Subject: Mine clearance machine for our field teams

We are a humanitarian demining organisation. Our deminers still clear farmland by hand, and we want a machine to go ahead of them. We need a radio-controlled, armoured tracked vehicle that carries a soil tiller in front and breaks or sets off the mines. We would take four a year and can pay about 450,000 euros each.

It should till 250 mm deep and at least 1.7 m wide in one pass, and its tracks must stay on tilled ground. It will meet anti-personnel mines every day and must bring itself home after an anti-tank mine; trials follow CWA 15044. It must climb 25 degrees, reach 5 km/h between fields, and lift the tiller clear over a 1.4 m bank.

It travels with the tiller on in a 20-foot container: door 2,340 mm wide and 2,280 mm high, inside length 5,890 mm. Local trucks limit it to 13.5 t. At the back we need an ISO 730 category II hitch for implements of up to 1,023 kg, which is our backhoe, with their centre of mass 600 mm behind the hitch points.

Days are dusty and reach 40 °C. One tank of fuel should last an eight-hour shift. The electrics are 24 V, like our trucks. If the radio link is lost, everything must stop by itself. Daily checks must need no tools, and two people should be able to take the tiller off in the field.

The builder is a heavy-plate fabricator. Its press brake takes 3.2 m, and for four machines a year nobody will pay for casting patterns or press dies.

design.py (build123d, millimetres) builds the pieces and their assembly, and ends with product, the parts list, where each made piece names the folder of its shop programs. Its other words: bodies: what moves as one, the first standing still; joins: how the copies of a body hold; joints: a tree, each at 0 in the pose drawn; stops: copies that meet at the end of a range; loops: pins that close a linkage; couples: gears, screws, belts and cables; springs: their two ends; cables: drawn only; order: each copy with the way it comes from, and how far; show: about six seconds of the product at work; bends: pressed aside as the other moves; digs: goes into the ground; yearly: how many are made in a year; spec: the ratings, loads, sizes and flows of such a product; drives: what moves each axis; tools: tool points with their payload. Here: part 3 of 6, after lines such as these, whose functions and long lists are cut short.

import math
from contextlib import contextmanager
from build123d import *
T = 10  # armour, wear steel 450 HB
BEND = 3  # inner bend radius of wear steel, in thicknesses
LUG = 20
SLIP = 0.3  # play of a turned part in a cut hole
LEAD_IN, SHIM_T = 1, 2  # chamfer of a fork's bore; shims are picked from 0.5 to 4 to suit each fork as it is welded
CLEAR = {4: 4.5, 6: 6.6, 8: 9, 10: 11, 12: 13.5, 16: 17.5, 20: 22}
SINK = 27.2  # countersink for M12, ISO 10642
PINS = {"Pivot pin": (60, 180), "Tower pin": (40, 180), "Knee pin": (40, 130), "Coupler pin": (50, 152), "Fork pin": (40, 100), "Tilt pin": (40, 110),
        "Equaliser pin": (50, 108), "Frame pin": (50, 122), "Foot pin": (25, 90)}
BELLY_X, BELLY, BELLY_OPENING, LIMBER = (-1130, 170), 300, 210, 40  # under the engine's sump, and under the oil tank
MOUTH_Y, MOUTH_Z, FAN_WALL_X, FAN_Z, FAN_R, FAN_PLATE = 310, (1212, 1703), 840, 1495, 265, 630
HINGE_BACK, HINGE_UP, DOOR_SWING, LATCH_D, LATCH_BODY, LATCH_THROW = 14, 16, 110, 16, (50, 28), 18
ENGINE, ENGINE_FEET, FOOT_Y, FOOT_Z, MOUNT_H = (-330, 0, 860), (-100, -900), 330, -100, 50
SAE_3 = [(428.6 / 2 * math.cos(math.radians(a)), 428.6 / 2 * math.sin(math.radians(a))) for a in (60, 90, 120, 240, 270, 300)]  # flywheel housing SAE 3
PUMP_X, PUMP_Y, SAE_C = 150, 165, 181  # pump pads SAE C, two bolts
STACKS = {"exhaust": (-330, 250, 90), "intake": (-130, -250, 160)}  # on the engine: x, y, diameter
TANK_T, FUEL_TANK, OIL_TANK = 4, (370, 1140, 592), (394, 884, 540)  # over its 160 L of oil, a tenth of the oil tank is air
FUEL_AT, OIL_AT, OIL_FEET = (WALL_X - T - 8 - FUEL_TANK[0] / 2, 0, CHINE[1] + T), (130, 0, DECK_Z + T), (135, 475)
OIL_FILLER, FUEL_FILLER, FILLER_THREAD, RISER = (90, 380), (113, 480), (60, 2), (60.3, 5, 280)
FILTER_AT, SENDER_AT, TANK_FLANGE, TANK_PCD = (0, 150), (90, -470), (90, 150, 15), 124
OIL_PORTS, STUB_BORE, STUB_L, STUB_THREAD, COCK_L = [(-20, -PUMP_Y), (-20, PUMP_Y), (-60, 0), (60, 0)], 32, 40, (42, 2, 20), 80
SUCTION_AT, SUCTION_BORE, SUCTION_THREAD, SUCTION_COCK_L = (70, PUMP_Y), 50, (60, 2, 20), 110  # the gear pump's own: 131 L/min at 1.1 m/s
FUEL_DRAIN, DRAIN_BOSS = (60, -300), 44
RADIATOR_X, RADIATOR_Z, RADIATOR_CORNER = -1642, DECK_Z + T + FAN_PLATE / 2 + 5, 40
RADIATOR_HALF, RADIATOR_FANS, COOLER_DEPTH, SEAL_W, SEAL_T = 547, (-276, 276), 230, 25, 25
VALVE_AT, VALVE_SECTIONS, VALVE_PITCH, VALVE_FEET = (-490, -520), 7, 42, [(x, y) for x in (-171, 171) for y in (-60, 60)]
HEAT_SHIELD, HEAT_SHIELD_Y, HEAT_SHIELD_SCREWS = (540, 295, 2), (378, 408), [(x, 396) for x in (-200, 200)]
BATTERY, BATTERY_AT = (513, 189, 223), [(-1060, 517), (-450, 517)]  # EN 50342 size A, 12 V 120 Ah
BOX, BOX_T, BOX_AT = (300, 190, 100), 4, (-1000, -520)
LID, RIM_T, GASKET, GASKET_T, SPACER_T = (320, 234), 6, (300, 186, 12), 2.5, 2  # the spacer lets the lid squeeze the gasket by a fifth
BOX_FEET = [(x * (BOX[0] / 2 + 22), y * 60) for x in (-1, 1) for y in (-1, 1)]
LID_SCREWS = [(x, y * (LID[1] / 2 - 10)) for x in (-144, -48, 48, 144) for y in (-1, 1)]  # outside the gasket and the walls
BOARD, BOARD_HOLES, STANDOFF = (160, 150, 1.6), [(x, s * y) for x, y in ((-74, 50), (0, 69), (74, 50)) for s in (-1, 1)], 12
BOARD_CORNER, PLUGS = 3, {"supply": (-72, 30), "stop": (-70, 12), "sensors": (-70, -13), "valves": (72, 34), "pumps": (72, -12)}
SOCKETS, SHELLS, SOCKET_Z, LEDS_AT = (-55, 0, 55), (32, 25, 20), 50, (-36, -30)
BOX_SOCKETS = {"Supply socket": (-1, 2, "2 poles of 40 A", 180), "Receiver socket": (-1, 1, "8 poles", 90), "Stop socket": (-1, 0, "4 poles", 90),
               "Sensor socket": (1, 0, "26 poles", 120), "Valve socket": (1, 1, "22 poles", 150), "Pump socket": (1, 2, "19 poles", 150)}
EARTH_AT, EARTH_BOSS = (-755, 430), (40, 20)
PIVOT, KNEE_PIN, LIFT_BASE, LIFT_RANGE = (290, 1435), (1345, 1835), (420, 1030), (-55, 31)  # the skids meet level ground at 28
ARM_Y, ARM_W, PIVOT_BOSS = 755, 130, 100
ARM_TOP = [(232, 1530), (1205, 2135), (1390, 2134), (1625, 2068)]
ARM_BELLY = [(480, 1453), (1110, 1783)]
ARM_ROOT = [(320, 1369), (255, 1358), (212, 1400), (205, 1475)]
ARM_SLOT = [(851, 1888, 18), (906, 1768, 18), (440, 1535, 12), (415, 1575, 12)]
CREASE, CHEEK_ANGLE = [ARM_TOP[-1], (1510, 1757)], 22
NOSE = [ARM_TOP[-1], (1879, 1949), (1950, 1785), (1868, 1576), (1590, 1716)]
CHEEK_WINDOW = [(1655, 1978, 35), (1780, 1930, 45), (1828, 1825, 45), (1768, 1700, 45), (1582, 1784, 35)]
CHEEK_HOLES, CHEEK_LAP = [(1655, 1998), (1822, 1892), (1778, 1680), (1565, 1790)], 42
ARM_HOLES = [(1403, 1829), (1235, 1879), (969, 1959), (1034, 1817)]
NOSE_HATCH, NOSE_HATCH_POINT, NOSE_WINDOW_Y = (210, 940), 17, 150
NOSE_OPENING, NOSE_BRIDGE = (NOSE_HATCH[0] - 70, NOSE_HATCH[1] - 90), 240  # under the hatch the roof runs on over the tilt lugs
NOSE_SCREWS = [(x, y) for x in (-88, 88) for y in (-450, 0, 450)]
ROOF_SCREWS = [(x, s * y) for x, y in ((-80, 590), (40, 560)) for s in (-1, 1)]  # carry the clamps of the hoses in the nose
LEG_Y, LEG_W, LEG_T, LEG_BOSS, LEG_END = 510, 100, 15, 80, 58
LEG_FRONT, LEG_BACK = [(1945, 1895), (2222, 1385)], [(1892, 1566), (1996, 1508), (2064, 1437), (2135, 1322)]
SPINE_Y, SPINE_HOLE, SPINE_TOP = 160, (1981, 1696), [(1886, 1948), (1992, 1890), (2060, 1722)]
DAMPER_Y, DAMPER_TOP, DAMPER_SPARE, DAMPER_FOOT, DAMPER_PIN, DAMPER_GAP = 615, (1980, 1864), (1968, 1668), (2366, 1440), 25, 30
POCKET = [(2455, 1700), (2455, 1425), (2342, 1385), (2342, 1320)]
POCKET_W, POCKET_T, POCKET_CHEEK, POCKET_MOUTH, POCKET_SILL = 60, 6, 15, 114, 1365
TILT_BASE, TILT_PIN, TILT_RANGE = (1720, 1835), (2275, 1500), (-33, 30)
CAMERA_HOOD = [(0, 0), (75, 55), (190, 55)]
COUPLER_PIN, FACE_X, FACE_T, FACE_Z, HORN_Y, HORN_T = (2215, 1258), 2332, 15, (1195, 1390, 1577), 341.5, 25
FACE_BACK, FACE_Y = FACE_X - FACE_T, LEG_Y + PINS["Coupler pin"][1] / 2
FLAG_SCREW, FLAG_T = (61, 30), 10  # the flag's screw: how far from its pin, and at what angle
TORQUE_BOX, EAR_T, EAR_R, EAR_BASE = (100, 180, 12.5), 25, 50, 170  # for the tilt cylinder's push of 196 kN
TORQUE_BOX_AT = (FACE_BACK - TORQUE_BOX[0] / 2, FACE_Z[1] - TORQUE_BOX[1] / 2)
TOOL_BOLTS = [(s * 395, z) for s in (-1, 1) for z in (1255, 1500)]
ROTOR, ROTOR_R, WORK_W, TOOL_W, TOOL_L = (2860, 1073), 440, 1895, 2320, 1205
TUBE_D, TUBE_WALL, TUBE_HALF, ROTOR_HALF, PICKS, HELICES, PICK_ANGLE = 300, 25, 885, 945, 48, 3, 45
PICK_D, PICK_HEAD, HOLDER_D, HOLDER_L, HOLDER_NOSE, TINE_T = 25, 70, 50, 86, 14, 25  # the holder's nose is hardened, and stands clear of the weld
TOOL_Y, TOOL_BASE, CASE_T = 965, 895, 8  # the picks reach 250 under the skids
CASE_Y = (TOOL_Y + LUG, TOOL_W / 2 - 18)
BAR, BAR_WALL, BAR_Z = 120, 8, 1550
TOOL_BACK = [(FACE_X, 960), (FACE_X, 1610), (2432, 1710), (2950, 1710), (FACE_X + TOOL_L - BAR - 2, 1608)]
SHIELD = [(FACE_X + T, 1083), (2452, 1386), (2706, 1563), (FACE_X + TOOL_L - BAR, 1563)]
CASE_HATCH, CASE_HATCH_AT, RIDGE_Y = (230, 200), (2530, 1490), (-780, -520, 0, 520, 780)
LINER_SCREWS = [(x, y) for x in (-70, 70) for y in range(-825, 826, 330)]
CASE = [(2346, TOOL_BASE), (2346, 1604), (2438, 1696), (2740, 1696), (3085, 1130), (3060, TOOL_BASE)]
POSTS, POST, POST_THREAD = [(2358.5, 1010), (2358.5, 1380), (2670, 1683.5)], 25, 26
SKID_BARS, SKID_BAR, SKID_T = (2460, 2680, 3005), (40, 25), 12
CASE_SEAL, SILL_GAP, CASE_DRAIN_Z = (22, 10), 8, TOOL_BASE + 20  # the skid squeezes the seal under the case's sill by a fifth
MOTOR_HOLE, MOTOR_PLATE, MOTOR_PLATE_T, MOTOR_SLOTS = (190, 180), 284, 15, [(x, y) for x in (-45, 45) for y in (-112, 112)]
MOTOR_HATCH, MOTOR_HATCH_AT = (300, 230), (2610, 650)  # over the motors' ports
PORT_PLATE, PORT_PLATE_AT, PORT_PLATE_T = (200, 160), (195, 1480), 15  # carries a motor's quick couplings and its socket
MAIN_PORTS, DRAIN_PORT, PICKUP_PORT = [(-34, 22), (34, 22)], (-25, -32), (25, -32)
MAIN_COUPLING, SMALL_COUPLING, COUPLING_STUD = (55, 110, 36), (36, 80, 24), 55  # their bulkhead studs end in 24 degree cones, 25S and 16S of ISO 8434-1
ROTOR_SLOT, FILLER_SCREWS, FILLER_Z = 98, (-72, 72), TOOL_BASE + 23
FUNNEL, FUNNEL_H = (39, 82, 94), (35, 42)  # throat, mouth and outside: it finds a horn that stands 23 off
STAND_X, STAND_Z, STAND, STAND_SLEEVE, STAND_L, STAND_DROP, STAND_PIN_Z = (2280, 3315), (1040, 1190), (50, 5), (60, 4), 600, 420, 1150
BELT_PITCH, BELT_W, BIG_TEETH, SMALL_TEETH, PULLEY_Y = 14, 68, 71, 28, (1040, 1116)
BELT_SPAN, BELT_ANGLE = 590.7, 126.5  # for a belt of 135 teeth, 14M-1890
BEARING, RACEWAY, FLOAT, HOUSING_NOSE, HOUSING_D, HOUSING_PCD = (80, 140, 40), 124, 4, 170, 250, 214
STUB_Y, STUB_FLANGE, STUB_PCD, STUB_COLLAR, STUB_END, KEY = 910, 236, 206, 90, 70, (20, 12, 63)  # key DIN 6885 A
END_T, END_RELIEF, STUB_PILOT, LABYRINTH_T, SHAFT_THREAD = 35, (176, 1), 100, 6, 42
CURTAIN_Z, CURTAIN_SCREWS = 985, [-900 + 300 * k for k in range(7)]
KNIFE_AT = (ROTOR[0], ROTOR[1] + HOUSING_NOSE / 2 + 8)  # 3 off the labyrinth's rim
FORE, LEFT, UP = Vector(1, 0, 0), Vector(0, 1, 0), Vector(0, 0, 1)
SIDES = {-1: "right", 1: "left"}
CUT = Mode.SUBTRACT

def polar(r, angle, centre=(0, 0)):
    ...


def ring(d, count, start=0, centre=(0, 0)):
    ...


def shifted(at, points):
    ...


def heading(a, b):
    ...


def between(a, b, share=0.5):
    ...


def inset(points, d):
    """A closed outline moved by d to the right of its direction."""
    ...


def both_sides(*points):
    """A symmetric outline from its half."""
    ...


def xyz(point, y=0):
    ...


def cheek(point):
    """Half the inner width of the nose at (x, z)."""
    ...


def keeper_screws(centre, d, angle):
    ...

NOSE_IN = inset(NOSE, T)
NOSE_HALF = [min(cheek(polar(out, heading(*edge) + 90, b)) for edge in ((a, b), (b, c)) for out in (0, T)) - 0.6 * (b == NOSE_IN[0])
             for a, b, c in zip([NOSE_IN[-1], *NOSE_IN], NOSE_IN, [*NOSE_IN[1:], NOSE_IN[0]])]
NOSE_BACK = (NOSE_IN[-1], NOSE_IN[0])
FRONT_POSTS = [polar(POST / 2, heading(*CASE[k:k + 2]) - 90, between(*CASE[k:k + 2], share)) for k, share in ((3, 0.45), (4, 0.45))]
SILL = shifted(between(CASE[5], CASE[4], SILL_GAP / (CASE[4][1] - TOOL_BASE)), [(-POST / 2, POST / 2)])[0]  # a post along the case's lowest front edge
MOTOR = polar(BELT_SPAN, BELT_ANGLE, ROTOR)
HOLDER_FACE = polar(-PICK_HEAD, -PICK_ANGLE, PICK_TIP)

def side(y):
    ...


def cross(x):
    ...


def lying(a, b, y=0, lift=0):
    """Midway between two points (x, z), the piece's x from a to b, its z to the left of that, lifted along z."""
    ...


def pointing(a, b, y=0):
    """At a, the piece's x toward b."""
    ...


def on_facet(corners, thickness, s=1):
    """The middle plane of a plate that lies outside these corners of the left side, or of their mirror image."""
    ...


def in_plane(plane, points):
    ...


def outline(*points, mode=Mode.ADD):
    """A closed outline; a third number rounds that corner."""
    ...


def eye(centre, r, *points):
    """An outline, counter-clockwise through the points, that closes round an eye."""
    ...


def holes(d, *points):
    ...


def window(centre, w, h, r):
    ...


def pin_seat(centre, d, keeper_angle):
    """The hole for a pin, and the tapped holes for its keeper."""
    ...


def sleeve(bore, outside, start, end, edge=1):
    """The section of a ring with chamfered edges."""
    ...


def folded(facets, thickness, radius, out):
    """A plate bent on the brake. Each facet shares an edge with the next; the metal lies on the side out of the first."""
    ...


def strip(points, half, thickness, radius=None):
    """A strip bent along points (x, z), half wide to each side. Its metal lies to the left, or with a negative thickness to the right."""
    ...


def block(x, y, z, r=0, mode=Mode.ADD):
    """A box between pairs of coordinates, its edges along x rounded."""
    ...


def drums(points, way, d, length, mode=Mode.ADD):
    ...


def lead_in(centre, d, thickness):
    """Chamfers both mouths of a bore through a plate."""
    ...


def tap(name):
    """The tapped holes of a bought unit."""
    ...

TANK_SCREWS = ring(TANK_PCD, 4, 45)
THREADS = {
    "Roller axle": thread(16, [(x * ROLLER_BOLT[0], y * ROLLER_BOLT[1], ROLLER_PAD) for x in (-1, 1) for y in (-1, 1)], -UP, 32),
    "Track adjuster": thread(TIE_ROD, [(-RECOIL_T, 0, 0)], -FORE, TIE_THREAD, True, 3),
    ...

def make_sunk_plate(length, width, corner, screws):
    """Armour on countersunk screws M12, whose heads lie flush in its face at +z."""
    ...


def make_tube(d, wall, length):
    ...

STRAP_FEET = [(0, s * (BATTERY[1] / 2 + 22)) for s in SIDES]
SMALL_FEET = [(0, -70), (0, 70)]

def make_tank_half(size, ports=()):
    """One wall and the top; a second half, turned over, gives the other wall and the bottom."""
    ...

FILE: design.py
def make_drain_boss():
    """Tapped M20 x 1.5."""
    with BuildPart() as part:
        with BuildSketch():
            Circle(DRAIN_BOSS / 2)
            holes(20, (0, 0))
        extrude(amount=T / 2, both=True)
    return part.part


def make_drain_plug():
    """DIN 908."""
    with BuildPart() as part:
        drums([(0, 0, 0)], UP, 25, 4)
        drums([(0, 0, 0)], -UP, 20, 14)
        with BuildSketch(Plane.XY.offset(4)):
            RegularPolygon(5, 6, major_radius=False)
        extrude(amount=-7.5, mode=CUT)
    return part.part


def make_oil_tank_top():
    return make_tank_half(OIL_TANK, [(OIL_FILLER, 48), (FILTER_AT, TANK_FLANGE[0])])


def make_oil_tank_bottom():
    return make_tank_half(OIL_TANK, [((-x, y), SUCTION_BORE if (x, y) == SUCTION_AT else STUB_BORE) for x, y in (*OIL_PORTS, SUCTION_AT)])


def make_tank_end(size):
    with BuildPart() as part:
        with BuildSketch():
            RectangleRounded(size[0], size[2], 3)
        extrude(amount=TANK_T / 2, both=True)
    return part.part


def make_fuel_tank_end():
    return make_tank_end(FUEL_TANK)


def make_oil_tank_end():
    return make_tank_end(OIL_TANK)


def make_fuel_tank_tab():
    with BuildPart() as part:
        with BuildSketch():
            with Locations((0, -45)):
                RectangleRounded(80, 140, 10)
            holes(CLEAR[10], (0, 0))
        extrude(amount=4, both=True)
    return part.part


def make_oil_tank_foot():
    with BuildPart() as part:
        with BuildSketch():
            RectangleRounded(60, 2 * OIL_FEET[1] + 50, 10)
            holes(CLEAR[12], (0, -OIL_FEET[1]), (0, OIL_FEET[1]))
        extrude(amount=T / 2, both=True)
    return part.part


def make_filler_neck():
    """Threaded M60 x 2 for the cap."""
    with BuildPart() as part:
        with BuildSketch(Plane.XZ):
            outline((24, 0), (34, 0), (34, 30), (28.5, 30), (28.5, 35), (30, 35), (30, 53.5), (28.5, 55), (24, 55))
        revolve(axis=Axis.Z)
    return part.part


def make_filler_riser():
    """Brings the fuel filler up to the left rear door."""
    return make_tube(*RISER)


def make_hose_stub(bore=STUB_BORE, screw=STUB_THREAD):
    """Threaded for a ball valve."""
    r, major, start = bore / 2, screw[0] / 2, STUB_L - screw[2]
    with BuildPart() as part:
        with BuildSketch(Plane.XZ):
            outline((r, 0), (major + 4, 0), (major + 4, start - 5), (major - 1.5, start - 5), (major - 1.5, start), (major, start), (major, STUB_L - 1.5), (major - 1.5, STUB_L),
                (r, STUB_L))
        revolve(axis=Axis.Z)
    return part.part


def make_suction_stub():
    return make_hose_stub(SUCTION_BORE, SUCTION_THREAD)


def make_ball_valve(name, bore, length):
    """Drawn open, with its hose tail."""
    lever = bore / 2 + 28
    with BuildPart() as part:
        with BuildSketch():
            RegularPolygon(bore / 2 + 9, 6, major_radius=False)
        extrude(amount=length - 22)
        drums([(0, 0, 0)], UP, bore + 6, length)
        drums([(0, 0, length / 2)], LEFT, 16, lever)
        block((-8, 8), (lever - 4, lever), (-10, length - 10))
        drums([(0, 0, 0)], UP, bore, length, CUT)
        tap(name)
    return part.part


def make_coupling(d, length, thread_d):
    """A quick coupling's two halves, joined; the fixed half's stud passes through a plate and takes a lock nut, and behind that the nut of a hose."""
    with BuildPart() as part:
        with BuildSketch():
            RegularPolygon(0.42 * d, 6, major_radius=False)
        extrude(amount=0.2 * length)
        drums([(0, 0, 0)], UP, 0.7 * d, length)
        drums([(0, 0, 0.35 * length)], UP, d, 0.4 * length)
        drums([(0, 0, 0)], -UP, thread_d, COUPLING_STUD)
        with Locations(Plane((0, 0, -COUPLING_STUD), z_dir=-UP)):
            CounterSinkHole(0.27 * thread_d, 0.38 * thread_d, COUPLING_STUD, 24)
    return part.part


def make_heat_shield():
    """Stands between the engine's exhaust side and a battery, with air on both faces."""
    (length, height, t), (wall, toe) = HEAT_SHIELD, HEAT_SHIELD_Y
    rows = [[(k * length / 2, y, z) for k in SIDES] for y, z in ((wall, height), (wall, 0), (toe, 0))]
    with BuildPart() as part:
        folded([[*a, *b[::-1]] for a, b in zip(rows, rows[1:])], t, t, LEFT)
        drums([(*p, 0) for p in HEAT_SHIELD_SCREWS], UP, CLEAR[8], t, CUT)
        block((-8, 8), (toe - 15, toe), (0, t), mode=CUT)  # clears the bolt of the battery's strap
    return part.part


def make_tank_flange():
    """The tank's top closes its tapped holes from below."""
    bore, outside, thickness = TANK_FLANGE
    with BuildPart() as part:
        with BuildSketch():
            Circle(outside / 2)
            holes(bore, (0, 0))
            holes(8, *TANK_SCREWS)
        extrude(amount=thickness)
    return part.part


def make_tank_unit(head, tube, depth):
    """A bought unit on a tank's flange, with its own seal."""
    with BuildPart() as part:
        drums([(0, 0, 0)], UP, TANK_FLANGE[1], 8)
        drums([(0, 0, 0)], UP, 96, head)
        drums([(0, 0, 0)], -UP, TANK_FLANGE[0] - 0.4, 12)
        drums([(0, 0, 0)], -UP, tube, depth)
        drums([(*p, 0) for p in TANK_SCREWS], UP, CLEAR[8], 8, CUT)
    return part.part


def make_return_filter():
    return make_tank_unit(90, 84, 400)


def make_fuel_sender():
    return make_tank_unit(55, 40, FUEL_TANK[2] - 10)


def make_filler_cap():
    with BuildPart() as part:
        with BuildSketch():
            RegularPolygon(42, 8)
        extrude(amount=32)
        tap("Filler cap")
    return part.part


def make_battery_strap():
    foot = STRAP_FEET[1][1] + 16
    with BuildPart() as part:
        with BuildSketch():
            RectangleRounded(40, 2 * foot, 5)
            holes(CLEAR[10], *STRAP_FEET)
        extrude(amount=4, both=True)
    return part.part


def make_battery_tray():
    with BuildPart() as part:
        with BuildSketch():
            RectangleRounded(BATTERY[0] + 26, BATTERY[1] + 26, 8)
            Rectangle(BATTERY[0] + 1, BATTERY[1] + 1, mode=CUT)
        extrude(amount=T / 2, both=True)
    return part.part


def make_box_tray():
    x, y, z = BOX
    rows = [[(k * x / 2, s * y / 2, h) for k in (-1, 1)] for s, h in ((-1, z), (-1, 0), (1, 0), (1, z))]
    with BuildPart() as part:
        folded([[*a, *b[::-1]] for a, b in zip(rows, rows[1:])], BOX_T, 4, LEFT)
        drums([(*p, 0) for p in BOARD_HOLES], UP, 4, BOX_T, CUT)
    return part.part


def make_box_end():
    """An end wall with its foot; three holes take the sockets."""
    y, z = BOX[1:]
    with BuildPart() as part:
        strip([(0, z), (0, -6), (42, -6)], y / 2, 4, 5)
        for k, shell in zip(SOCKETS, SHELLS):
            drums([(0, k, SOCKET_Z)], FORE, shell, 4, CUT)
        drums([(x - BOX[0] / 2, k, -6) for x, k in BOX_FEET[2:]], UP, CLEAR[8], 4, CUT)
    return part.part


def make_box_frame(thickness, hole, opening=None):
    with BuildPart() as part:
        with BuildSketch():
            RectangleRounded(*LID, 6)
            if opening:
                window((0, 0), *opening, 10)
            holes(hole, *LID_SCREWS)
        extrude(amount=thickness)
    return part.part


def make_box_rim():
    return make_box_frame(RIM_T, 6, [side - 2 * GASKET[2] - 4 for side in GASKET[:2]])


def make_box_spacer():
    return make_box_frame(SPACER_T, CLEAR[6], [side + 0.2 for side in GASKET[:2]])


def make_box_gasket():
    length, width, land = GASKET
    with BuildPart() as part:
        with BuildSketch():
            RectangleRounded(length, width, 10)
            window((0, 0), length - 2 * land, width - 2 * land, 6)
        extrude(amount=GASKET_T)
    return part.part


def make_box_lid():
    with BuildPart() as part:
        add(make_box_frame(BOX_T, CLEAR[6]))
        drums([LEDS_AT], UP, 20, BOX_T, CUT)
    return part.part


def make_sight_glass():
    """Shows the board's lamps through the lid."""
    with BuildPart() as part:
        with BuildSketch():
            RegularPolygon(13, 6, major_radius=False)
        extrude(amount=7)
        drums([(0, 0, 0)], -UP, 20, 9)
    return part.part


def make_controller_board():
    with BuildPart() as part:
        with BuildSketch():
            RectangleRounded(*BOARD[:2], BOARD_CORNER)
            holes(4.3, *BOARD_HOLES)
        extrude(amount=BOARD[2])
    return part.part


def make_standoff():
    with BuildPart() as part:
        with BuildSketch():
            RegularPolygon(3.5, 6, major_radius=False)
        extrude(amount=STANDOFF)
        drums([(0, 0, 0)], -UP, 4, 6)
        drums([(0, 0, STANDOFF)], -UP, 4, 8, CUT)
    return part.part


def make_socket(name):
    shell, key = THREADS[name][0]["d"], BOX_SOCKETS[name][3] if name in BOX_SOCKETS else 120
    with BuildPart() as part:
        drums([(0, 0, 0)], UP, shell + 12, 5)
        drums([(0, 0, 0)], UP, shell + 6, 34)
        drums([(*polar(shell / 2 + 3, angle), 0) for angle in (0, key)], UP, 3, 34)
        drums([(0, 0, 0)], -UP, shell, 12)
    return part.part


def make_earth_boss():
    """Its face stays bare for the lugs."""
    with BuildPart() as part:
        with BuildSketch():
            Circle(EARTH_BOSS[0] / 2)
            holes(10, (0, 0))
        extrude(amount=EARTH_BOSS[1])
    return part.part


def make_stop_button():
    with BuildPart() as part:
        with BuildSketch(Plane.XZ):
            outline((0, -30), (10, -30), (10, 0), (22, 0), (22, 8), (12, 8), (12, 22), (25, 22), (25, 36, 8), (0, 38))
        revolve(axis=Axis.Z)
    return part.part


def make_small_unit(size):
    """A potted unit on a foot with two holes."""
    x, y, z = size
    with BuildPart() as part:
        block((-x / 2, x / 2), (-85, 85), (0, 6))
        block((-x / 2, x / 2), (-y / 2, y / 2), (0, z), 6)
        drums([(*p, 0) for p in SMALL_FEET], UP, CLEAR[8], 6, CUT)
    return part.part


def make_isolator():
    with BuildPart() as part:
        add(make_small_unit((70, 90, 70)))
        drums([(0, 0, 70)], UP, 24, 25)
        block((-8, 8), (-12, 55), (85, 100))
    return part.part


def make_battery():
    x, y, z = BATTERY
    with BuildPart() as part:
        block((-x / 2, x / 2), (-y / 2, y / 2), (0, z - 23), 6)
        drums([(x / 2 - 40, s * 55, z - 23) for s in SIDES], UP, 18, 23)
    return part.part


# ---- Bought power pack

def make_engine():
    """Six-cylinder turbo diesel with filters, starter, alternator and silencer, from the middle of the flywheel housing's face."""
    (ex, ey, ed), (ix, iy, bowl) = STACKS.values()
    with BuildPart() as part:
        drums([(0, 0, 0)], -FORE, 452, 130)
        block((-980, -130), (-170, 170), (-120, 330), 30)
        block((-940, -180), (-140, 140), (-290, -100), 40)  # sump, with its drain plug over the rear belly cover
        drums([(BELLY_X[0] - ENGINE[0], 0, -290)], -UP, 32, 14)
        block((-970, -140), (-130, 130), (330, 460))  # head
        block((-955, -155), (-100, 100), (430, 560), 35)  # rocker cover
        block((-1010, -980), (-190, 190), (-100, 300), 70)  # timing case
        drums([(-1010, 0, 0)], -FORE, 230, 55)
        drums([(-1010, 0, 240)], -FORE, 140, 50)
        drums([(-930, 205, 395)], FORE, 70, 750)  # exhaust manifold
        drums([(-890 + 134 * k, 120, 395) for k in range(6)], LEFT, 50, 85)
        drums([(-660, 255, 480)], FORE, 170, 70)  # turbocharger
        drums([(-600, 255, 480)], FORE, 90, 100)
        drums([(-520, 255, 480)], FORE, 150, 70)
        drums([(-625, ey, 500)], UP, 80, 180)
        drums([(-820, ey, 720)], FORE, 200, 560)  # silencer
        drums([(ex, ey, 720)], UP, ed, 280)
        block((-900, -220), (-190, -120), (350, 440), 20)  # inlet manifold
        drums([(-420, iy + 80, 420)], UP, 90, 220)
        drums([(-560, iy + 30, 690)], FORE, 240, 500)  # air cleaner, and the cyclone above the roof
        drums([(ix, iy, 690)], UP, 100, 260)
        drums([(ix, iy, 940)], UP, bowl, 110)
        drums([(-400, 215, -10)], FORE, 115, 220)  # starter
        drums([(-860, 215, 200)], FORE, 150, 170)  # alternator
        drums([(x, -205, 40) for x in (-700, -580, -460)], UP, 95, 220)  # oil and fuel filters
        for x in ENGINE_FEET:
            block((x - 55, x + 55), (-FOOT_Y - 45, FOOT_Y + 45), (FOOT_Z, FOOT_Z + 20))
        drums([(x, s * FOOT_Y, FOOT_Z) for x in ENGINE_FEET for s in SIDES], UP, CLEAR[16], 20, CUT)
        drums([(0, 0, 0)], -FORE, 409.6, 8, CUT)
        tap("Engine")
    return part.part


def make_rubber_mount(name):
    with BuildPart() as part:
        drums([(0, 0, 0)], UP, 100, MOUNT_H)
        drums([(0, 0, 0)], -UP, 16, -THREADS[name][1]["to"][2])
        tap(name)
    return part.part


def make_pump_drive():
    """Splitter gearbox with its flywheel coupling and two pump pads."""
    with BuildPart() as part:
        drums([(0, 0, 0)], FORE, 452, 15)
        drums([(0, 0, 0)], -FORE, 409.5, 6)
        block((15, PUMP_X), (-300, 300), (-135, 135), 100)
        drums([(0, *p) for p in SAE_3], FORE, CLEAR[10], 15, CUT)
        drums([(PUMP_X, s * PUMP_Y, 0) for s in SIDES], -FORE, 127, 14, CUT)
        tap("Pump drive")
    return part.part


def make_pump(tandem):
    """Two closed-loop pumps in tandem for the tracks, or one for the rotor with a gear pump behind it."""
    with BuildPart() as part:
        drums([(0, 0, 0)], -FORE, 126.9, 12)
        block((0, 20), (-110, 110), (-72, 72), 60)
        drums([(20, 0, 0)], FORE, 120, 330)
        for x in (45, 275)[:1 + tandem]:
            block((x, x + 200), (-70, 70), (-105, 95), 30)
            block((x + 40, x + 150), (-45, 45), (95, 140))
            drums([(x + 95, -70, 118)], LEFT, 38, 140)
        if not tandem:
            block((270, 450), (-55, 55), (-70, 70), 45)
        drums([(0, k * SAE_C / 2, 0) for k in SIDES], FORE, CLEAR[16], 20, CUT)
    return part.part


def make_valve_block():
    """Proportional sections for hitch, rear fans, front fan, lift, tilt, the implement, and the brakes' release."""
    half = VALVE_SECTIONS * VALVE_PITCH / 2 + 4
    with BuildPart() as part:
        block((-half - 40, half + 40), (-80, 80), (0, 12))
        block((-half, half), (-75, 75), (12, 150))
        drums([(VALVE_PITCH * (k - VALVE_SECTIONS // 2), 0, 150) for k in range(VALVE_SECTIONS)], UP, 36, 85)
        drums([(*p, 0) for p in VALVE_FEET], UP, CLEAR[10], 12, CUT)
    return part.part


def make_cooler(name, half, fans=(0,)):
    """Core, header tanks and fan shroud; the fan's spider lies on z = 0, and y is up."""
    high = FAN_PLATE / 2
    with BuildPart() as part:
        block((-half, half), (-high, high), (-90, 0))
        block((-half, half), (-high + 10, high - 10), (-220, -90))
        for s in SIDES:
            block((-half, half), (s * (high - 50), s * high), (-COOLER_DEPTH, -85), 8)
        drums([(y, 0, 0) for y in fans], -UP, 2 * FAN_R, 85, CUT)
        with BuildSketch(Plane.XY.offset(-220)):
            with GridLocations(0, 40, 1, 13):
                Rectangle(2 * half - 40, 14)
        extrude(amount=135, mode=CUT)
        if name == "Radiator":
            for s in SIDES:
                block((s * half, s * (half - 20)), (-high, high), (-COOLER_DEPTH, -85))
            with BuildSketch():
                RectangleRounded(2 * half, FAN_PLATE, RADIATOR_CORNER)
            extrude(amount=-COOLER_DEPTH, mode=Mode.INTERSECT)
        tap(name)
    return part.part


def make_fan_motor():
    with BuildPart() as part:
        drums([(0, 0, 0)], UP, 160, 18)
        drums([(0, 0, 18)], UP, 92, 60)
        drums([(0, 0, 78)], UP, 104, 36)
        with BuildSketch(Plane.XY.offset(114)), PolarLocations(38, 4, 45):
            RegularPolygon(8, 6, major_radius=False)  # the end cover's screws
        extrude(amount=6)
        drums([(0, 0, 0)], UP, 22, 70, CUT)
        tap("Fan motor")
    return part.part


def make_fan_shaft():
    with BuildPart() as part:
        drums([(0, 0, 69.5)], -UP, 21.9, 99.5)
        drums([(0, 0, -30)], -UP, 18, 20)
        block((0, 11), (-3, 3), (-48, -32))
        tap("Fan shaft")
    return part.part


def make_fan():
    with BuildPart() as part:
        drums([(0, 0, -30)], -UP, 150, 50)
        with Locations(*[Rot(0, 0, 360 * k / 7) * Pos(160, 0, -55) * Rot(24, 0, 0) for k in range(7)]):
            Box(186, 105, 5)
        drums([(0, 0, -30)], -UP, 18.04, 21, CUT)
        block((0, 11.3), (-3.02, 3.02), (-51, -30), mode=CUT)
        drums([(0, 0, -30)], -UP, CLEAR[8], 50, CUT)
        drums([(0, 0, -59)], -UP, 40, 21, CUT)
    return part.part


# ---- Arms and nose

ARM_IN = ARM_Y + ARM_W / 2 - T
ARM_LOWER = [(1323, 1749), (1185, 1764), ARM_BELLY[1], *ARM_ROOT]
ROOF = lying(*NOSE[:2])
CAMERA_SEAT = pointing(*ARM_TOP[2:])
HOSE_WINDOW = 742


def on_nose(k, share):
    """A point on the outside of the nose's k-th face."""
    return between(NOSE[k], NOSE[k + 1], share)


def on_cheek(points):
    return [xyz(p, cheek(p)) for p in points]


CHEEK = on_cheek([*NOSE[:4], CREASE[1]])


def make_arm_outer_left():
    """The arm's outer plate, bent in at the knee to form the cheek of the nose."""
    plane = on_facet(CHEEK, T)
    with BuildPart() as part:
        folded([[xyz(p, ARM_IN) for p in (*ARM_TOP, CREASE[1], (1426, 1790), (1390, 1785), *ARM_LOWER)], CHEEK], T, BEND * T, LEFT)
        with BuildSketch(side(ARM_IN)):
            outline(*ARM_SLOT)
            with Locations(PIVOT):
                Circle((PIVOT_BOSS + SLIP) / 2)
            with Locations(KNEE_PIN):
                Circle((40 + SLIP) / 2)
            with Locations(*keeper_screws(KNEE_PIN, 40, 90)):
                Circle(5)
            with Locations(*ARM_HOLES):
                Circle(6)
        extrude(amount=-T, mode=CUT)
        with BuildSketch(plane):
            outline(*[(*p, corner[2]) for p, corner in zip(in_plane(plane, on_cheek([c[:2] for c in CHEEK_WINDOW])), CHEEK_WINDOW)])
            with Locations(*in_plane(plane, on_cheek(CHEEK_HOLES))):
                Circle(6)
        extrude(amount=T / 2, both=True, mode=CUT)
    return part.part


def make_arm_outer_right():
    with BuildPart() as part:
        add(mirror(make_arm_outer_left(), Plane.XZ, mode=Mode.PRIVATE))
    return part.part


def make_cheek_cover():
    """Armour over the window through which the hoses in the nose are reached."""
    plane = on_facet(CHEEK, T)
    with BuildPart() as part:
        with BuildSketch():
            outline(*[(*p, CHEEK_LAP) for p in inset(in_plane(plane, on_cheek([c[:2] for c in CHEEK_WINDOW])), CHEEK_LAP)])
            holes(CLEAR[12], *in_plane(plane, on_cheek(CHEEK_HOLES)))
        extrude(amount=T / 2, both=True)
    return part.part


def make_arm_inner():
    with BuildPart() as part:
        with BuildSketch():
            outline(*ARM_TOP, between(NOSE[-1], NOSE[0], 0.1), *ARM_LOWER)
            holes(PIVOT_BOSS + SLIP, PIVOT)
            holes(40 + SLIP, KNEE_PIN)
        extrude(amount=T / 2, both=True)
    return part.part


def make_arm_top():
    with BuildPart() as part:
        strip([*ARM_TOP[:3], between(*ARM_TOP[2:], 0.985)], ARM_W / 2 - T, -T)
        drums([(CAMERA_SEAT * Pos(CAMERA_SCREW, 0, 0)).position], -CAMERA_UP, 8, T, CUT)
        drums([(CAMERA_SEAT * Pos(CAMERA_LEAD, 0, 0)).position], -CAMERA_UP, CAMERA_GROMMET[0], T, CUT)
    return part.part


CAMERA_SCREW, CAMERA_LEAD, CAMERA_GROMMET, CAMERA_UP = 208, 95, (17, 6), xyz(polar(1, heading(*ARM_TOP[2:]) + 90))


def make_flat(length, width, thickness=T):
    with BuildPart() as part:
        with BuildSketch():
            Rectangle(length, width)
        extrude(amount=thickness / 2, both=True)
    return part.part


def make_arm_belly():
    return make_flat(math.dist(*ARM_BELLY), ARM_W - 2 * T)


def make_camera_hood():
    with BuildPart() as part:
        strip([(6, 0), *CAMERA_HOOD[1:]], ARM_W / 2 - 2 * T, 5)
    return part.part


def make_camera_cheek():
    with BuildPart() as part:
        with BuildSketch():
            outline((-6, 0), (CAMERA_HOOD[2][0] + 25, 0), (CAMERA_HOOD[2][0], CAMERA_HOOD[2][1] + 5), (CAMERA_HOOD[1][0] - 3, CAMERA_HOOD[1][1] + 5))
        extrude(amount=T / 2, both=True)
    return part.part


def make_camera():
    with BuildPart() as part:
        block((125, 175), (-22, 22), (0, 44), 6)
        block((125, CAMERA_SCREW + 12), (-14, 14), (0, 5))
        drums([(175, 0, 25)], FORE, 30, 12)
        drums([(CAMERA_SCREW, 0, 0)], UP, CLEAR[8], 5, CUT)
    return part.part


def make_nose_roof():
    """The edges of its front face lie on the cheeks, as the roots of their seams."""
    foot = cheek(polar(T, heading(*NOSE_IN[1:3]) + 90, NOSE_IN[2]))
    with BuildPart() as part:
        strip(NOSE_IN[:3], [*NOSE_HALF[:2], foot], T)
        with BuildSketch(ROOF):
            with Locations(*[(0, s * (NOSE_OPENING[1] + NOSE_BRIDGE) / 4) for s in SIDES]):
                RectangleRounded(NOSE_OPENING[0], (NOSE_OPENING[1] - NOSE_BRIDGE) / 2, 30)
            with Locations(*NOSE_SCREWS, *ROOF_SCREWS):
                Circle(5)
        extrude(amount=-T, mode=CUT)
    return part.part


def make_nose_belly():
    """The tilt cylinder and the tool hoses leave through the notch, which runs right through the bend."""
    with BuildPart() as part:
        strip(NOSE_IN[2:], NOSE_HALF[2:], T)
        with BuildSketch(lying(*NOSE[3:])):
            with Locations((-math.dist(*NOSE[3:]) / 2, 0)):
                RectangleRounded(200, 2 * NOSE_WINDOW_Y, 20)
        extrude(amount=300, both=True, mode=CUT)
    return part.part


def make_nose_back():
    half = math.dist(*NOSE_BACK) / 2
    with BuildPart() as part:
        with BuildSketch():
            outline((-half, -NOSE_HALF[-1]), (half, -NOSE_HALF[0]), (half, NOSE_HALF[0]), (-half, NOSE_HALF[-1]))
            for s in SIDES:
                window((60, s * HOSE_WINDOW), 150, 70, 25)
            holes(8, *shifted((0, -300), SMALL_FEET))
        extrude(amount=T / 2, both=True)
    return part.part


def make_nose_hatch():
    with BuildPart() as part:
        with BuildSketch():
            x, y = (size / 2 for size in NOSE_HATCH)
            outline((-x, -y, 15), (x, -y, 15), (x + NOSE_HATCH_POINT, 0), (x, y, 15), (-x, y, 15))
            holes(CLEAR[10], *NOSE_SCREWS)
        extrude(amount=4, both=True)
    return part.part


def make_leg_plate():
    """Its heel follows the nose's lower bend, so that the weld runs on round it to the belly."""
    with BuildPart() as part:
        with BuildSketch():
            eye(COUPLER_PIN, LEG_END, *LEG_FRONT[::-1], on_nose(1, 0.3), NOSE[2], on_nose(3, 0.08), *LEG_BACK)
            outline(NOSE[2], (*NOSE[3], (BEND + 1) * T), NOSE[4], mode=CUT)
            holes(LEG_BOSS + SLIP, COUPLER_PIN)
        extrude(amount=LEG_T / 2, both=True)
    return part.part


def make_leg_front():
    return make_flat(math.dist(*LEG_FRONT), LEG_W - 2 * LEG_T)


def make_leg_back():
    with BuildPart() as part:
        strip(LEG_BACK, LEG_W / 2 - LEG_T, T)
    return part.part


def make_spine_plate():
    with BuildPart() as part:
        with BuildSketch():
            outline(NOSE[1], *SPINE_TOP[1:], (2095, 1625), (2110, 1555), (1967, 1600), on_nose(2, 0.8), NOSE[2])
            holes(25, SPINE_HOLE)
        extrude(amount=T / 2, both=True)
    return part.part


def make_spine_top():
    with BuildPart() as part:
        strip([between(NOSE[1], SPINE_TOP[1], 0.15), *SPINE_TOP[1:]], SPINE_Y - T / 2, -T)
    return part.part

def make_nose_lug():
    """Two eyes: the upper takes the damper, the lower is spare."""
    with BuildPart() as part:
        with BuildSketch():
            eye(DAMPER_TOP, 38, on_nose(1, 0.15), NOSE[2])
            eye(DAMPER_SPARE, 38, NOSE[2], on_nose(2, 0.75))
            outline(NOSE[2], DAMPER_SPARE, (1985, 1770), DAMPER_TOP)
            holes(DAMPER_PIN + SLIP, DAMPER_TOP, DAMPER_SPARE)
        extrude(amount=T / 2, both=True)
    return part.part


def make_tilt_lug():
    """A web across the nose: it hands the tilt cylinder's force to roof and belly in their own planes. Its corners clear their seams."""
    roof, belly = NOSE_IN[:2], NOSE_IN[:2:-1]
    with BuildPart() as part:
        with BuildSketch():
            eye(TILT_BASE, 45, between(*roof, 0.8), between(*roof, 0.04), between(*NOSE_BACK, 0.97), between(*NOSE_BACK, 0.03), between(*belly, 0.04), between(*belly, 0.3))
            pin_seat(TILT_BASE, 40, 180)
        extrude(amount=LUG / 2, both=True)
    return part.part


# ---- Coupler

def make_coupler_face():
    base, beam, top = FACE_Z
    inner = HORN_Y + HORN_T / 2
    with BuildPart() as part:
        with BuildSketch():
            outline(*both_sides((FACE_Y, base), (FACE_Y, top), (inner, top), (inner, beam, 20)))
            holes(CLEAR[20], *TOOL_BOLTS, *both_sides((510, 1245), (510, 1305)))
        extrude(amount=FACE_T / 2, both=True)
    return part.part


def make_coupler_lug():
    with BuildPart() as part:
        with BuildSketch():
            eye(COUPLER_PIN, 47, (FACE_BACK, 1182), (FACE_BACK, 1540), (2300, 1540), (2276, 1477), (2276, 1312))
            holes(PINS["Coupler pin"][0], COUPLER_PIN)  # bored in line after welding
            holes(12, polar(*FLAG_SCREW, COUPLER_PIN))
        extrude(amount=LUG / 2, both=True)
        lead_in(COUPLER_PIN, PINS["Coupler pin"][0], LUG)
    return part.part


HORN_X = (2264, 2290)


def make_coupler_horn():
    with BuildPart() as part:
        with BuildSketch():
            outline((2225, FACE_Z[0]), (FACE_BACK, FACE_Z[0]), (FACE_BACK, 1545), (HORN_X[1], 1572, 20), (HORN_X[1], 1692, 8), (HORN_X[0], 1692, 8), (HORN_X[0], 1572, 40),
                (2128, 1454, 20))
        extrude(amount=HORN_T / 2, both=True)
    return part.part


def make_box_tube(w, h, wall, length):
    with BuildPart() as part:
        with BuildSketch():
            RectangleRounded(w, h, 2 * wall)
            RectangleRounded(w - 2 * wall, h - 2 * wall, wall, mode=CUT)
        extrude(amount=length / 2, both=True)
    return part.part


def make_coupler_beam():
    return make_box_tube(*TORQUE_BOX, 2 * HORN_Y - HORN_T)


def make_coupler_ear():
    """A collar round the beam, which keeps its section square. It is welded to the beam on both faces, and to the sole and the face plate."""
    (sole, top, _), (w, h, wall) = FACE_Z, TORQUE_BOX
    with BuildPart() as part:
        with BuildSketch():
            eye(TILT_PIN, EAR_R, (FACE_BACK - EAR_BASE, top, 60), (FACE_BACK - w - 40, sole, 20), (FACE_BACK, sole), (FACE_BACK, top), (FACE_X - 3, top))
            window(TORQUE_BOX_AT, w + SLIP, h + SLIP, 2 * wall + SLIP / 2)
            window((FACE_BACK, TORQUE_BOX_AT[1]), wall, h - 2 * wall, 2)
            pin_seat(TILT_PIN, 40, -90)
        extrude(amount=EAR_T / 2, both=True)
    return part.part


def make_coupler_sole():
    return make_flat(95, 2 * (LEG_Y - PINS["Coupler pin"][1] / 2))


# ---- Tiller frame

HOUSING_BOLTS = ring(HOUSING_PCD, 4, 45)
SLOT_BOLTS = [polar(math.hypot(*p), BELT_ANGLE + heading((0, 0), p)) for p in MOTOR_SLOTS]
MOTOR_HATCH_SCREWS = [(x * (MOTOR_HATCH[0] / 2 - 55), y * (MOTOR_HATCH[1] / 2 - 15)) for x in (-1, 0, 1) for y in SIDES]
PORT_PLATE_SCREWS = [(x * (PORT_PLATE[0] / 2 - 14), y * (PORT_PLATE[1] / 2 - 14)) for x in SIDES for y in SIDES]
CASE_HATCH_SCREWS = [(x * (CASE_HATCH[0] / 2 - 18), y * (CASE_HATCH[1] / 2 - 18)) for x in SIDES for y in SIDES]
KNIFE_SCREWS = [(-30, 45), (30, 45)]
LINERS = [lying(*SHIELD[1:3], lift=-T), *[lying(*SHIELD[2:], lift=-T) * Pos(x, 0, 0) for x in (-195, 65)]]


def make_tool_side():
    """The rotor drops out through the slot once its bearing housings and the fillers are off. The two tabs carry the parking stands."""
    nose, (low, high), rear, front = FACE_X + TOOL_L, STAND_Z, STAND_X[0] - STAND_SLEEVE[0] / 2, STAND_X[1] + STAND_SLEEVE[0] / 2
    with BuildPart() as part:
        with BuildSketch():
            outline((FACE_X, TOOL_BASE), (3080, TOOL_BASE), (3102, low, 30), (front, low), (front, high), (3082, high, 30), (2940, 1430, 40), (nose, BAR_Z - BAR / 2 - 15),
                (nose, BAR_Z + BAR / 2 + 5), *TOOL_BACK[3:0:-1], (FACE_X, high, 10), (rear, high), (rear, low), (FACE_X, low, 10))
            holes(HOUSING_NOSE + SLIP, ROTOR)
            window((ROTOR[0], TOOL_BASE), ROTOR_SLOT, 2 * (ROTOR[1] - TOOL_BASE), 1)
            holes(16, *shifted(ROTOR, HOUSING_BOLTS))
            with Locations(MOTOR):
                RectangleRounded(*MOTOR_HOLE, 30, rotation=BELT_ANGLE, mode=CUT)
            holes(12, *shifted(MOTOR, SLOT_BOLTS), *[(ROTOR[0] + x, FILLER_Z) for x in FILLER_SCREWS])
            holes(10, *shifted(KNIFE_AT, KNIFE_SCREWS))
        extrude(amount=LUG / 2, both=True)
    return part.part


def make_slot_filler():
    """Shuts the rotor's slot flush, from the skid up to the bearing housing, and so keeps the soil out of the belt case."""
    with BuildPart() as part:
        with BuildSketch():
            outline(*both_sides((ROTOR_SLOT / 2 - SLIP, TOOL_BASE), (ROTOR_SLOT / 2 - SLIP, ROTOR[1] - 40)))
            holes(HOUSING_NOSE + SLIP, (0, ROTOR[1]))
        extrude(amount=LUG / 2, both=True)
    return part.part


def make_filler_strap():
    with BuildPart() as part:
        with BuildSketch():
            RectangleRounded(2 * FILLER_SCREWS[1] + 40, 42, 5)
            holes(CLEAR[12], *[(x, 0) for x in FILLER_SCREWS])
        extrude(amount=T / 2, both=True)
    return part.part


def make_stand_tube(section, length, pins):
    """From its lower end; the spring bolt enters the holes in its +y wall."""
    width, wall = section
    with BuildPart() as part:
        with Locations((0, 0, length / 2)):
            add(make_box_tube(width, width, wall, length))
        drums([(0, width / 2, z - STAND_Z[0]) for z in pins], -LEFT, LATCH_D + 1, wall, CUT)
    return part.part


def make_stand_sleeve():
    return make_stand_tube(STAND_SLEEVE, STAND_Z[1] - STAND_Z[0], [STAND_PIN_Z])


def make_stand_leg():
    """Let down to its upper hole, it holds the uncoupled tiller level, the picks clear of the ground."""
    return make_stand_tube(STAND, STAND_L, [STAND_PIN_Z, STAND_PIN_Z + STAND_DROP])


def make_stand_foot():
    with BuildPart() as part:
        with BuildSketch(), Locations((0, 33)):
            RectangleRounded(100, 120, 10)
        extrude(amount=-T)
    return part.part


def make_port_plate():
    """The socket's hole is tapped M20 x 1.5."""
    with BuildPart() as part:
        with BuildSketch():
            RectangleRounded(*PORT_PLATE, 12)
            holes(MAIN_COUPLING[2] + 1, *MAIN_PORTS)
            holes(SMALL_COUPLING[2] + 1, DRAIN_PORT)
            holes(20, PICKUP_PORT)
            holes(CLEAR[10], *PORT_PLATE_SCREWS)
        extrude(amount=PORT_PLATE_T / 2, both=True)
    return part.part


def make_motor_hatch():
    with BuildPart() as part:
        with BuildSketch():
            RectangleRounded(*MOTOR_HATCH, 20)
            holes(CLEAR[10], *MOTOR_HATCH_SCREWS)
        extrude(amount=T / 2, both=True)
    return part.part


def make_tool_back():
    slant = heading(*TOOL_BACK[1:3])
    mouth = polar(POCKET_MOUTH, slant, TOOL_BACK[1])
    with BuildPart() as part:
        strip(TOOL_BACK, TOOL_Y, -T)
        drums([(FACE_X, *p) for p in TOOL_BOLTS], FORE, CLEAR[20], T, CUT)
        drums([(FACE_X, y, CURTAIN_Z) for y in CURTAIN_SCREWS], FORE, 10, T, CUT)
        with BuildSketch(*[side(s * DAMPER_Y) for s in SIDES]):
            outline((FACE_X, POCKET_SILL), (FACE_X + 2 * T, POCKET_SILL), polar(2 * T, slant - 90, mouth), mouth, TOOL_BACK[1])
        extrude(amount=POCKET_W / 2, both=True, mode=CUT)
        with BuildSketch(cross(FACE_X)), Locations(*both_sides(PORT_PLATE_AT)):
            RectangleRounded(PORT_PLATE[0] - 60, PORT_PLATE[1] - 50, 20)
            with Locations(*PORT_PLATE_SCREWS):
                Circle(5)
        extrude(amount=T, mode=CUT)
        with BuildSketch(Plane.XY.offset(TOOL_BACK[2][1])), Locations(*[(MOTOR_HATCH_AT[0], s * MOTOR_HATCH_AT[1]) for s in SIDES]):
            RectangleRounded(MOTOR_HATCH[0] - 60, MOTOR_HATCH[1] - 60, 30)
            with Locations(*MOTOR_HATCH_SCREWS):
                Circle(5)
        extrude(amount=-T, mode=CUT)
    return part.part


def make_primary_shield():
    with BuildPart() as part:
        strip(SHIELD, TOOL_Y, -T)
        with BuildSketch(*LINERS):
            with Locations(*LINER_SCREWS):
                Circle(6)
        extrude(amount=T, mode=CUT)
    return part.part


def make_secondary_shield():
    return make_sunk_plate(250, 2 * TOOL_Y - 30, 10, LINER_SCREWS)


def make_tool_rib():
    inside = inset(TOOL_BACK, T)
    with BuildPart() as part:
        with BuildSketch():
            outline(between(*SHIELD[:2], 0.25), *SHIELD[1:3], (3250, SHIELD[2][1]), (3250, 1630), between(*inside[2:4], 0.95), between(*inside[2:4], 0.05),
                (FACE_X + T, inside[1][1] - 22), (FACE_X + T, 1170))
            holes(130, (2490, 1552))
        extrude(amount=T / 2, both=True)
    return part.part


def make_front_bar():
    return make_box_tube(BAR, BAR, BAR_WALL, 2 * TOOL_Y)


def make_tool_pad():
    heights = sorted({z for _, z in TOOL_BOLTS})
    with BuildPart() as part:
        with BuildSketch():
            with Locations((0, sum(heights) / 2)):
                RectangleRounded(80, heights[1] - heights[0] + 80, 10)
            holes(20, *[(0, z) for z in heights])
        extrude(amount=LUG / 2, both=True)
    return part.part


def make_tool_hook():
    """Drops over a horn and rests on the coupler's face plate."""
    horn = (sum(HORN_X) / 2, 0)
    with BuildPart() as part:
        with BuildSketch():
            eye(horn, FUNNEL[2] / 2 + 18, (FACE_X, -85), (FACE_X, 85))
            outline((FACE_X, -85), (FACE_X + 50, -85), (FACE_X + 50, 85), (FACE_X, 85), mode=CUT)
            holes(FUNNEL[2] + SLIP, horn)
        extrude(amount=7.5, both=True)
    return part.part


def make_hook_funnel():
    """Leads a horn into the hook; its mouth lies on z = 0."""
    (throat, mouth, outside), (cone, height) = (d / 2 for d in FUNNEL), FUNNEL_H
    with BuildPart() as part:
        with BuildSketch(Plane.XZ):
            outline((mouth, 0), (outside, 0), (outside, 22), (throat + 12, height), (throat, height), (throat, cone))
        revolve(axis=Axis.Z)
    return part.part


def make_damper_lug():
    """Two are the cheeks of a damper's pocket, inside the tiller's back."""
    _, knee, brow, *_ = inset(TOOL_BACK, T)
    (wall, top), (_, heel), *_ = POCKET
    with BuildPart() as part:
        with BuildSketch():
            outline((FACE_X + T, POCKET_SILL - T), (*knee, BEND * T), (*brow, BEND * T), (wall + T, top), (wall + T, heel - LUG))
            pin_seat(DAMPER_FOOT, DAMPER_PIN, 0)
        extrude(amount=POCKET_CHEEK / 2, both=True)
    return part.part


def make_pocket_wall():
    """Shuts the pocket off from the motors; soil slides off its floor and out at the back."""
    with BuildPart() as part:
        strip(POCKET, POCKET_W / 2, POCKET_T)
    return part.part


CASE_HALF = (CASE_Y[1] - CASE_Y[0]) / 2


def make_case_back():
    with BuildPart() as part:
        strip(CASE[:4], CASE_HALF, CASE_T)
        drums([(CASE[0][0], 0, CASE_DRAIN_Z)], -FORE, 20, CASE_T, CUT)  # M20 x 1.5
    return part.part


def make_case_front():
    with BuildPart() as part:
        lean = heading(CASE[5], CASE[4])
        strip([*CASE[3:5], polar(CASE_T / math.tan(math.radians(lean)), lean, CASE[5])], CASE_HALF, CASE_T)  # its outer edge stands on the skid
    return part.part


def make_case_seal():
    return make_flat(CASE_SEAL[0], 2 * CASE_HALF, CASE_SEAL[1])


def make_case_cover():
    """Cover and skid are bedded on sealing compound."""
    with BuildPart() as part:
        with BuildSketch():
            outline(*[(x, max(z, TOOL_BASE)) for x, z in inset(CASE, -CASE_T)])
            holes(CLEAR[10], *POSTS, *FRONT_POSTS, SILL)
            window(CASE_HATCH_AT, CASE_HATCH[0] - 70, CASE_HATCH[1] - 70, 20)
            holes(8, *shifted(CASE_HATCH_AT, CASE_HATCH_SCREWS))
        extrude(amount=CASE_T / 2, both=True)
    return part.part


def make_case_hatch():
    """Opens on the belt, to try its tension."""
    with BuildPart() as part:
        with BuildSketch():
            RectangleRounded(*CASE_HATCH, 18)
            holes(CLEAR[8], *CASE_HATCH_SCREWS)
        extrude(amount=2, both=True)
    return part.part


def make_wear_plate():
    """Takes the rub of the soil on the belt case."""
    with BuildPart() as part:
        with BuildSketch():
            outline((2390, TOOL_BASE + 10, 15), (3010, TOOL_BASE + 10, 15), (3035, 1115, 30), (2925, 1300, 30), (2700, 1300, 30), (2390, 1120, 30))
            with Locations(*[(2500 + 105 * k, 1030) for k in range(5)]):
                SlotOverall(130, 30, rotation=60, mode=CUT)
        extrude(amount=T / 2, both=True)
    return part.part


def make_tool_ridge():
    """Stiffens the tiller's roof; the eye takes a sling."""
    knee, ridge, brow = TOOL_BACK[2:]
    with BuildPart() as part:
        with BuildSketch():
            outline((knee[0] + 30, knee[1]), ridge, between(ridge, brow, 0.97), (brow[0] - 30, brow[1] + 35, 15), (ridge[0], ridge[1] + 110, 80), (knee[0] + 70, knee[1] + 45, 30))
            holes(50, (ridge[0] - 20, ridge[1] + 50))
        extrude(amount=7.5, both=True)
    return part.part


def make_case_post():
    with BuildPart() as part:
        with BuildSketch():
            Rectangle(POST, POST)
        extrude(amount=-2 * CASE_HALF)
        drums([(0, 0, 0)], -UP, 10, POST_THREAD, CUT)
    return part.part


def make_skid_bar():
    with BuildPart() as part:
        with BuildSketch():
            Rectangle(*SKID_BAR)
        extrude(amount=CASE_HALF, both=True)
        drums([(0, -SKID_BAR[1] / 2, 0)], LEFT, 12, SKID_BAR[1], CUT)
    return part.part


def make_skid():
    """y = 0 is the line of screws."""
    with BuildPart() as part:
        strip([(FACE_X + 10, TOOL_BASE), (3105, TOOL_BASE), (3250, 1010)], CASE_HALF + CASE_T, -SKID_T, 5 * SKID_T)
        with Locations(Plane.XY.offset(TOOL_BASE - SKID_T).rotated((180, 0, 0))), Locations(*[(x, 0) for x in SKID_BARS]):
            CounterSinkHole(CLEAR[12] / 2, SINK / 2, SKID_T, 90)
    return part.part


def make_curtain():
    with BuildPart() as part:
        with BuildSketch():
            outline(*both_sides((TOOL_Y, CURTAIN_Z - 100), (TOOL_Y, CURTAIN_Z + 25)))
            holes(12, *[(y, CURTAIN_Z) for y in CURTAIN_SCREWS])
        extrude(amount=6, both=True)
    return part.part


def make_curtain_rail():
    with BuildPart() as part:
        with BuildSketch():
            with Locations((0, CURTAIN_Z)):
                RectangleRounded(2 * TOOL_Y, 50, 5)
            holes(CLEAR[10], *[(y, CURTAIN_Z) for y in CURTAIN_SCREWS])
        extrude(amount=4, both=True)
    return part.part


KNIFE_L, KNIFE_T, KNIFE_BEVEL = 100, 8, 35


def make_wire_knife():
    """Its edge, on y = 0, shreds wire that winds round the labyrinth."""
    with BuildPart() as part:
        with BuildSketch(Plane.YZ):
            outline((0, 0), (65, 0), (65, KNIFE_T), (KNIFE_T / math.tan(math.radians(KNIFE_BEVEL)), KNIFE_T))
        extrude(amount=KNIFE_L / 2, both=True)
        drums([(*p, 0) for p in KNIFE_SCREWS], UP, CLEAR[10], KNIFE_T, CUT)
    return part.part


# ---- Rotor and its drive; turned pieces have z along the rotor, at their own distance from its middle

END_CLAMPS = ring(136, 4, 45)  # holes to clamp it by


def make_rotor_tube():
    return make_tube(TUBE_D, TUBE_WALL, 2 * TUBE_HALF)


def make_rotor_end(spare=0):
    """Butts against the tube, its spigot loose in the raw bore. Land, pilot bore and bolt holes are cut after all welding."""
    land, pocket, spigot, bore = STUB_Y + spare, STUB_FLANGE / 2 + 5, TUBE_D / 2 - TUBE_WALL - 3, STUB_PILOT / 2 - spare
    (inside, relief), back = END_RELIEF, STUB_Y - END_T
    with BuildPart() as part:
        with BuildSketch(Plane.XZ):
            outline((bore, back), (spigot, back), (spigot, TUBE_HALF), (TUBE_D / 2 - 6, TUBE_HALF), (TUBE_D / 2, TUBE_HALF + 8), (TUBE_D / 2, ROTOR_HALF), (pocket, ROTOR_HALF),
                (pocket, land), (inside / 2, land), (inside / 2, STUB_Y - relief), (bore + LEAD_IN, STUB_Y - relief), (bore, STUB_Y - relief - LEAD_IN))
        revolve(axis=Axis.Z)
        if not spare:
            drums([(*p, STUB_Y) for p in ring(STUB_PCD, 6)], -UP, 16, END_T, CUT)
            drums([(*p, STUB_Y) for p in END_CLAMPS], -UP, CLEAR[8], END_T, CUT)
    return part.part


def make_tine():
    """An arm of the rotor, about the rotor's axis; the holder lies on its sloping end."""
    front = polar(HOLDER_D / 2, -PICK_ANGLE - 90, polar(-HOLDER_NOSE - 8, -PICK_ANGLE, HOLDER_FACE))
    back = polar(HOLDER_NOSE + 12 - HOLDER_L, -PICK_ANGLE, front)
    with BuildPart() as part:
        with BuildSketch():
            outline(polar(TUBE_D / 2, -16), (290, 14, 150), front, back, polar(TUBE_D / 2, 42), (0, 0))
            Circle(TUBE_D / 2, mode=CUT)
        extrude(amount=TINE_T / 2, both=True)
    return part.part


def make_pick_holder():
    with BuildPart() as part:
        with BuildSketch(Plane.XZ):
            sleeve(PICK_D, HOLDER_D, -HOLDER_L, 0)
        revolve(axis=Axis.Z)
    return part.part


def make_pick():
    """A round-shank carbide pick, free to turn so that it wears evenly."""
    r, groove = PICK_D / 2 - 0.2, -HOLDER_L - 0.5
    with BuildPart() as part:
        with BuildSketch(Plane.XZ):
            outline((0, PICK_HEAD), (8, PICK_HEAD - 12), (9, PICK_HEAD - 22), (20, 16), (23, 12), (23, 0), (r, 0), (r, groove), (11.95, groove), (11.95, groove - 1.3),
                (r, groove - 1.3), (r, groove - 6), (0, groove - 6))
        revolve(axis=Axis.Z)
    return part.part


BEARING_END = TOOL_Y + BEARING[2]
KEY_Y, KEY_DEPTH = sum(PULLEY_Y) / 2, 7.5


def make_stub_shaft():
    seat, end, top = BEARING[0] / 2 + 0.008, STUB_END / 2 - 0.015, PULLEY_Y[1] - 2
    with BuildPart() as part:
        with BuildSketch(Plane.XZ):
            outline((0, STUB_Y - 15), (49, STUB_Y - 15), (49.95, STUB_Y - 14), (49.95, STUB_Y), (STUB_FLANGE / 2, STUB_Y), (STUB_FLANGE / 2, STUB_Y + LUG),
                (STUB_COLLAR / 2, STUB_Y + LUG), (STUB_COLLAR / 2, TOOL_Y),
                    (seat, TOOL_Y), (seat, BEARING_END - 3), (seat - 1, BEARING_END - 1), (end, BEARING_END - 1), (end, top - 1), (end - 1, top), (0, top))
        revolve(axis=Axis.Z)
        drums([(*p, STUB_Y) for p in ring(STUB_PCD, 6)], UP, CLEAR[16], LUG, CUT)
        drums([(0, 0, top)], -UP, 16, SHAFT_THREAD, CUT)
        with BuildSketch(Plane.YZ.offset(STUB_END / 2 - KEY_DEPTH)):
            with Locations((0, KEY_Y)):
                SlotOverall(KEY[2], KEY[0], rotation=90)
        extrude(amount=KEY[1], mode=CUT)
    return part.part


def make_key():
    with BuildPart() as part:
        with BuildSketch(Plane.YZ.offset(STUB_END / 2 - KEY_DEPTH)):
            with Locations((0, KEY_Y)):
                SlotOverall(KEY[2], KEY[0], rotation=90)
        extrude(amount=KEY[1])
    return part.part


def make_labyrinth():
    """Its rim runs round the nose of the bearing housing with a gap of 1."""
    base, rim = STUB_Y + LUG, HOUSING_NOSE / 2 + 1
    with BuildPart() as part:
        with BuildSketch(Plane.XZ):
            outline((STUB_COLLAR / 2 + 0.1, base), (STUB_FLANGE / 2, base), (STUB_FLANGE / 2, base + LABYRINTH_T), (rim + 4, base + LABYRINTH_T), (rim + 4, TOOL_Y - 5),
                (rim, TOOL_Y - 5), (rim, base + LABYRINTH_T), (STUB_COLLAR / 2 + 0.1, base + LABYRINTH_T))
        revolve(axis=Axis.Z)
        drums([(*p, base) for p in ring(STUB_PCD, 6)], UP, CLEAR[16], LABYRINTH_T, CUT)
    return part.part


HOUSING_FACE = CASE_Y[0] + 28


def make_bearing_housing():
    lip, nose, seat = STUB_COLLAR / 2 + 1, STUB_Y + 33, BEARING[1] / 2
    with BuildPart() as part:
        with BuildSketch(Plane.XZ):
            outline((lip, nose), (HOUSING_NOSE / 2 - 1, nose), (HOUSING_NOSE / 2, nose + 1), (HOUSING_NOSE / 2, CASE_Y[0]), (HOUSING_D / 2, CASE_Y[0]),
                (HOUSING_D / 2, HOUSING_FACE),
                    (seat + 1, HOUSING_FACE), (seat, HOUSING_FACE - 1), (seat, TOOL_Y - FLOAT), (seat - 8, TOOL_Y - FLOAT), (seat - 8, TOOL_Y - 12), (lip, TOOL_Y - 12))
        revolve(axis=Axis.Z)
        drums([(*p, CASE_Y[0]) for p in HOUSING_BOLTS], UP, CLEAR[16], HOUSING_FACE - CASE_Y[0], CUT)
    return part.part


def make_bearing_cover():
    lip, spigot, ring_face = STUB_COLLAR / 2 + 0.5, BEARING[1] / 2 - 0.05, BEARING_END + FLOAT
    with BuildPart() as part:
        with BuildSketch(Plane.XZ):
            outline((lip, HOUSING_FACE + T), (HOUSING_D / 2, HOUSING_FACE + T), (HOUSING_D / 2, HOUSING_FACE), (spigot, HOUSING_FACE), (spigot, ring_face + 1),
                (spigot - 1, ring_face),
                    (spigot - 8, ring_face), (spigot - 8, ring_face + 6), (lip, ring_face + 6))
        revolve(axis=Axis.Z)
        drums([(*p, HOUSING_FACE) for p in HOUSING_BOLTS], UP, CLEAR[16], 10, CUT)
    return part.part


def make_bearing_ring(outer):
    bore, outside, _ = BEARING
    with BuildPart() as part:
        with BuildSketch(Plane.XZ):
            sleeve(bore, outside, TOOL_Y, BEARING_END)
            with Locations((0, (TOOL_Y + BEARING_END) / 2)):  # the spherical raceway
                Circle(RACEWAY / 2 + 0.05 * outer, mode=CUT if outer else Mode.INTERSECT)
        revolve(axis=Axis.Z)
    return part.part


def make_locating_ring():
    return make_tube(BEARING[1] - 0.6, 7, FLOAT)


def make_shaft_sleeve():
    with BuildPart() as part:
        with BuildSketch(Plane.XZ):
            sleeve(STUB_END + 0.1, STUB_COLLAR, BEARING_END, PULLEY_Y[0])
        revolve(axis=Axis.Z)
    return part.part


def make_end_washer(d, screw):
    with BuildPart() as part:
        with BuildSketch():
            Circle(d / 2)
            Circle(CLEAR[screw] / 2, mode=CUT)
        extrude(amount=T / 2, both=True)
    return part.part
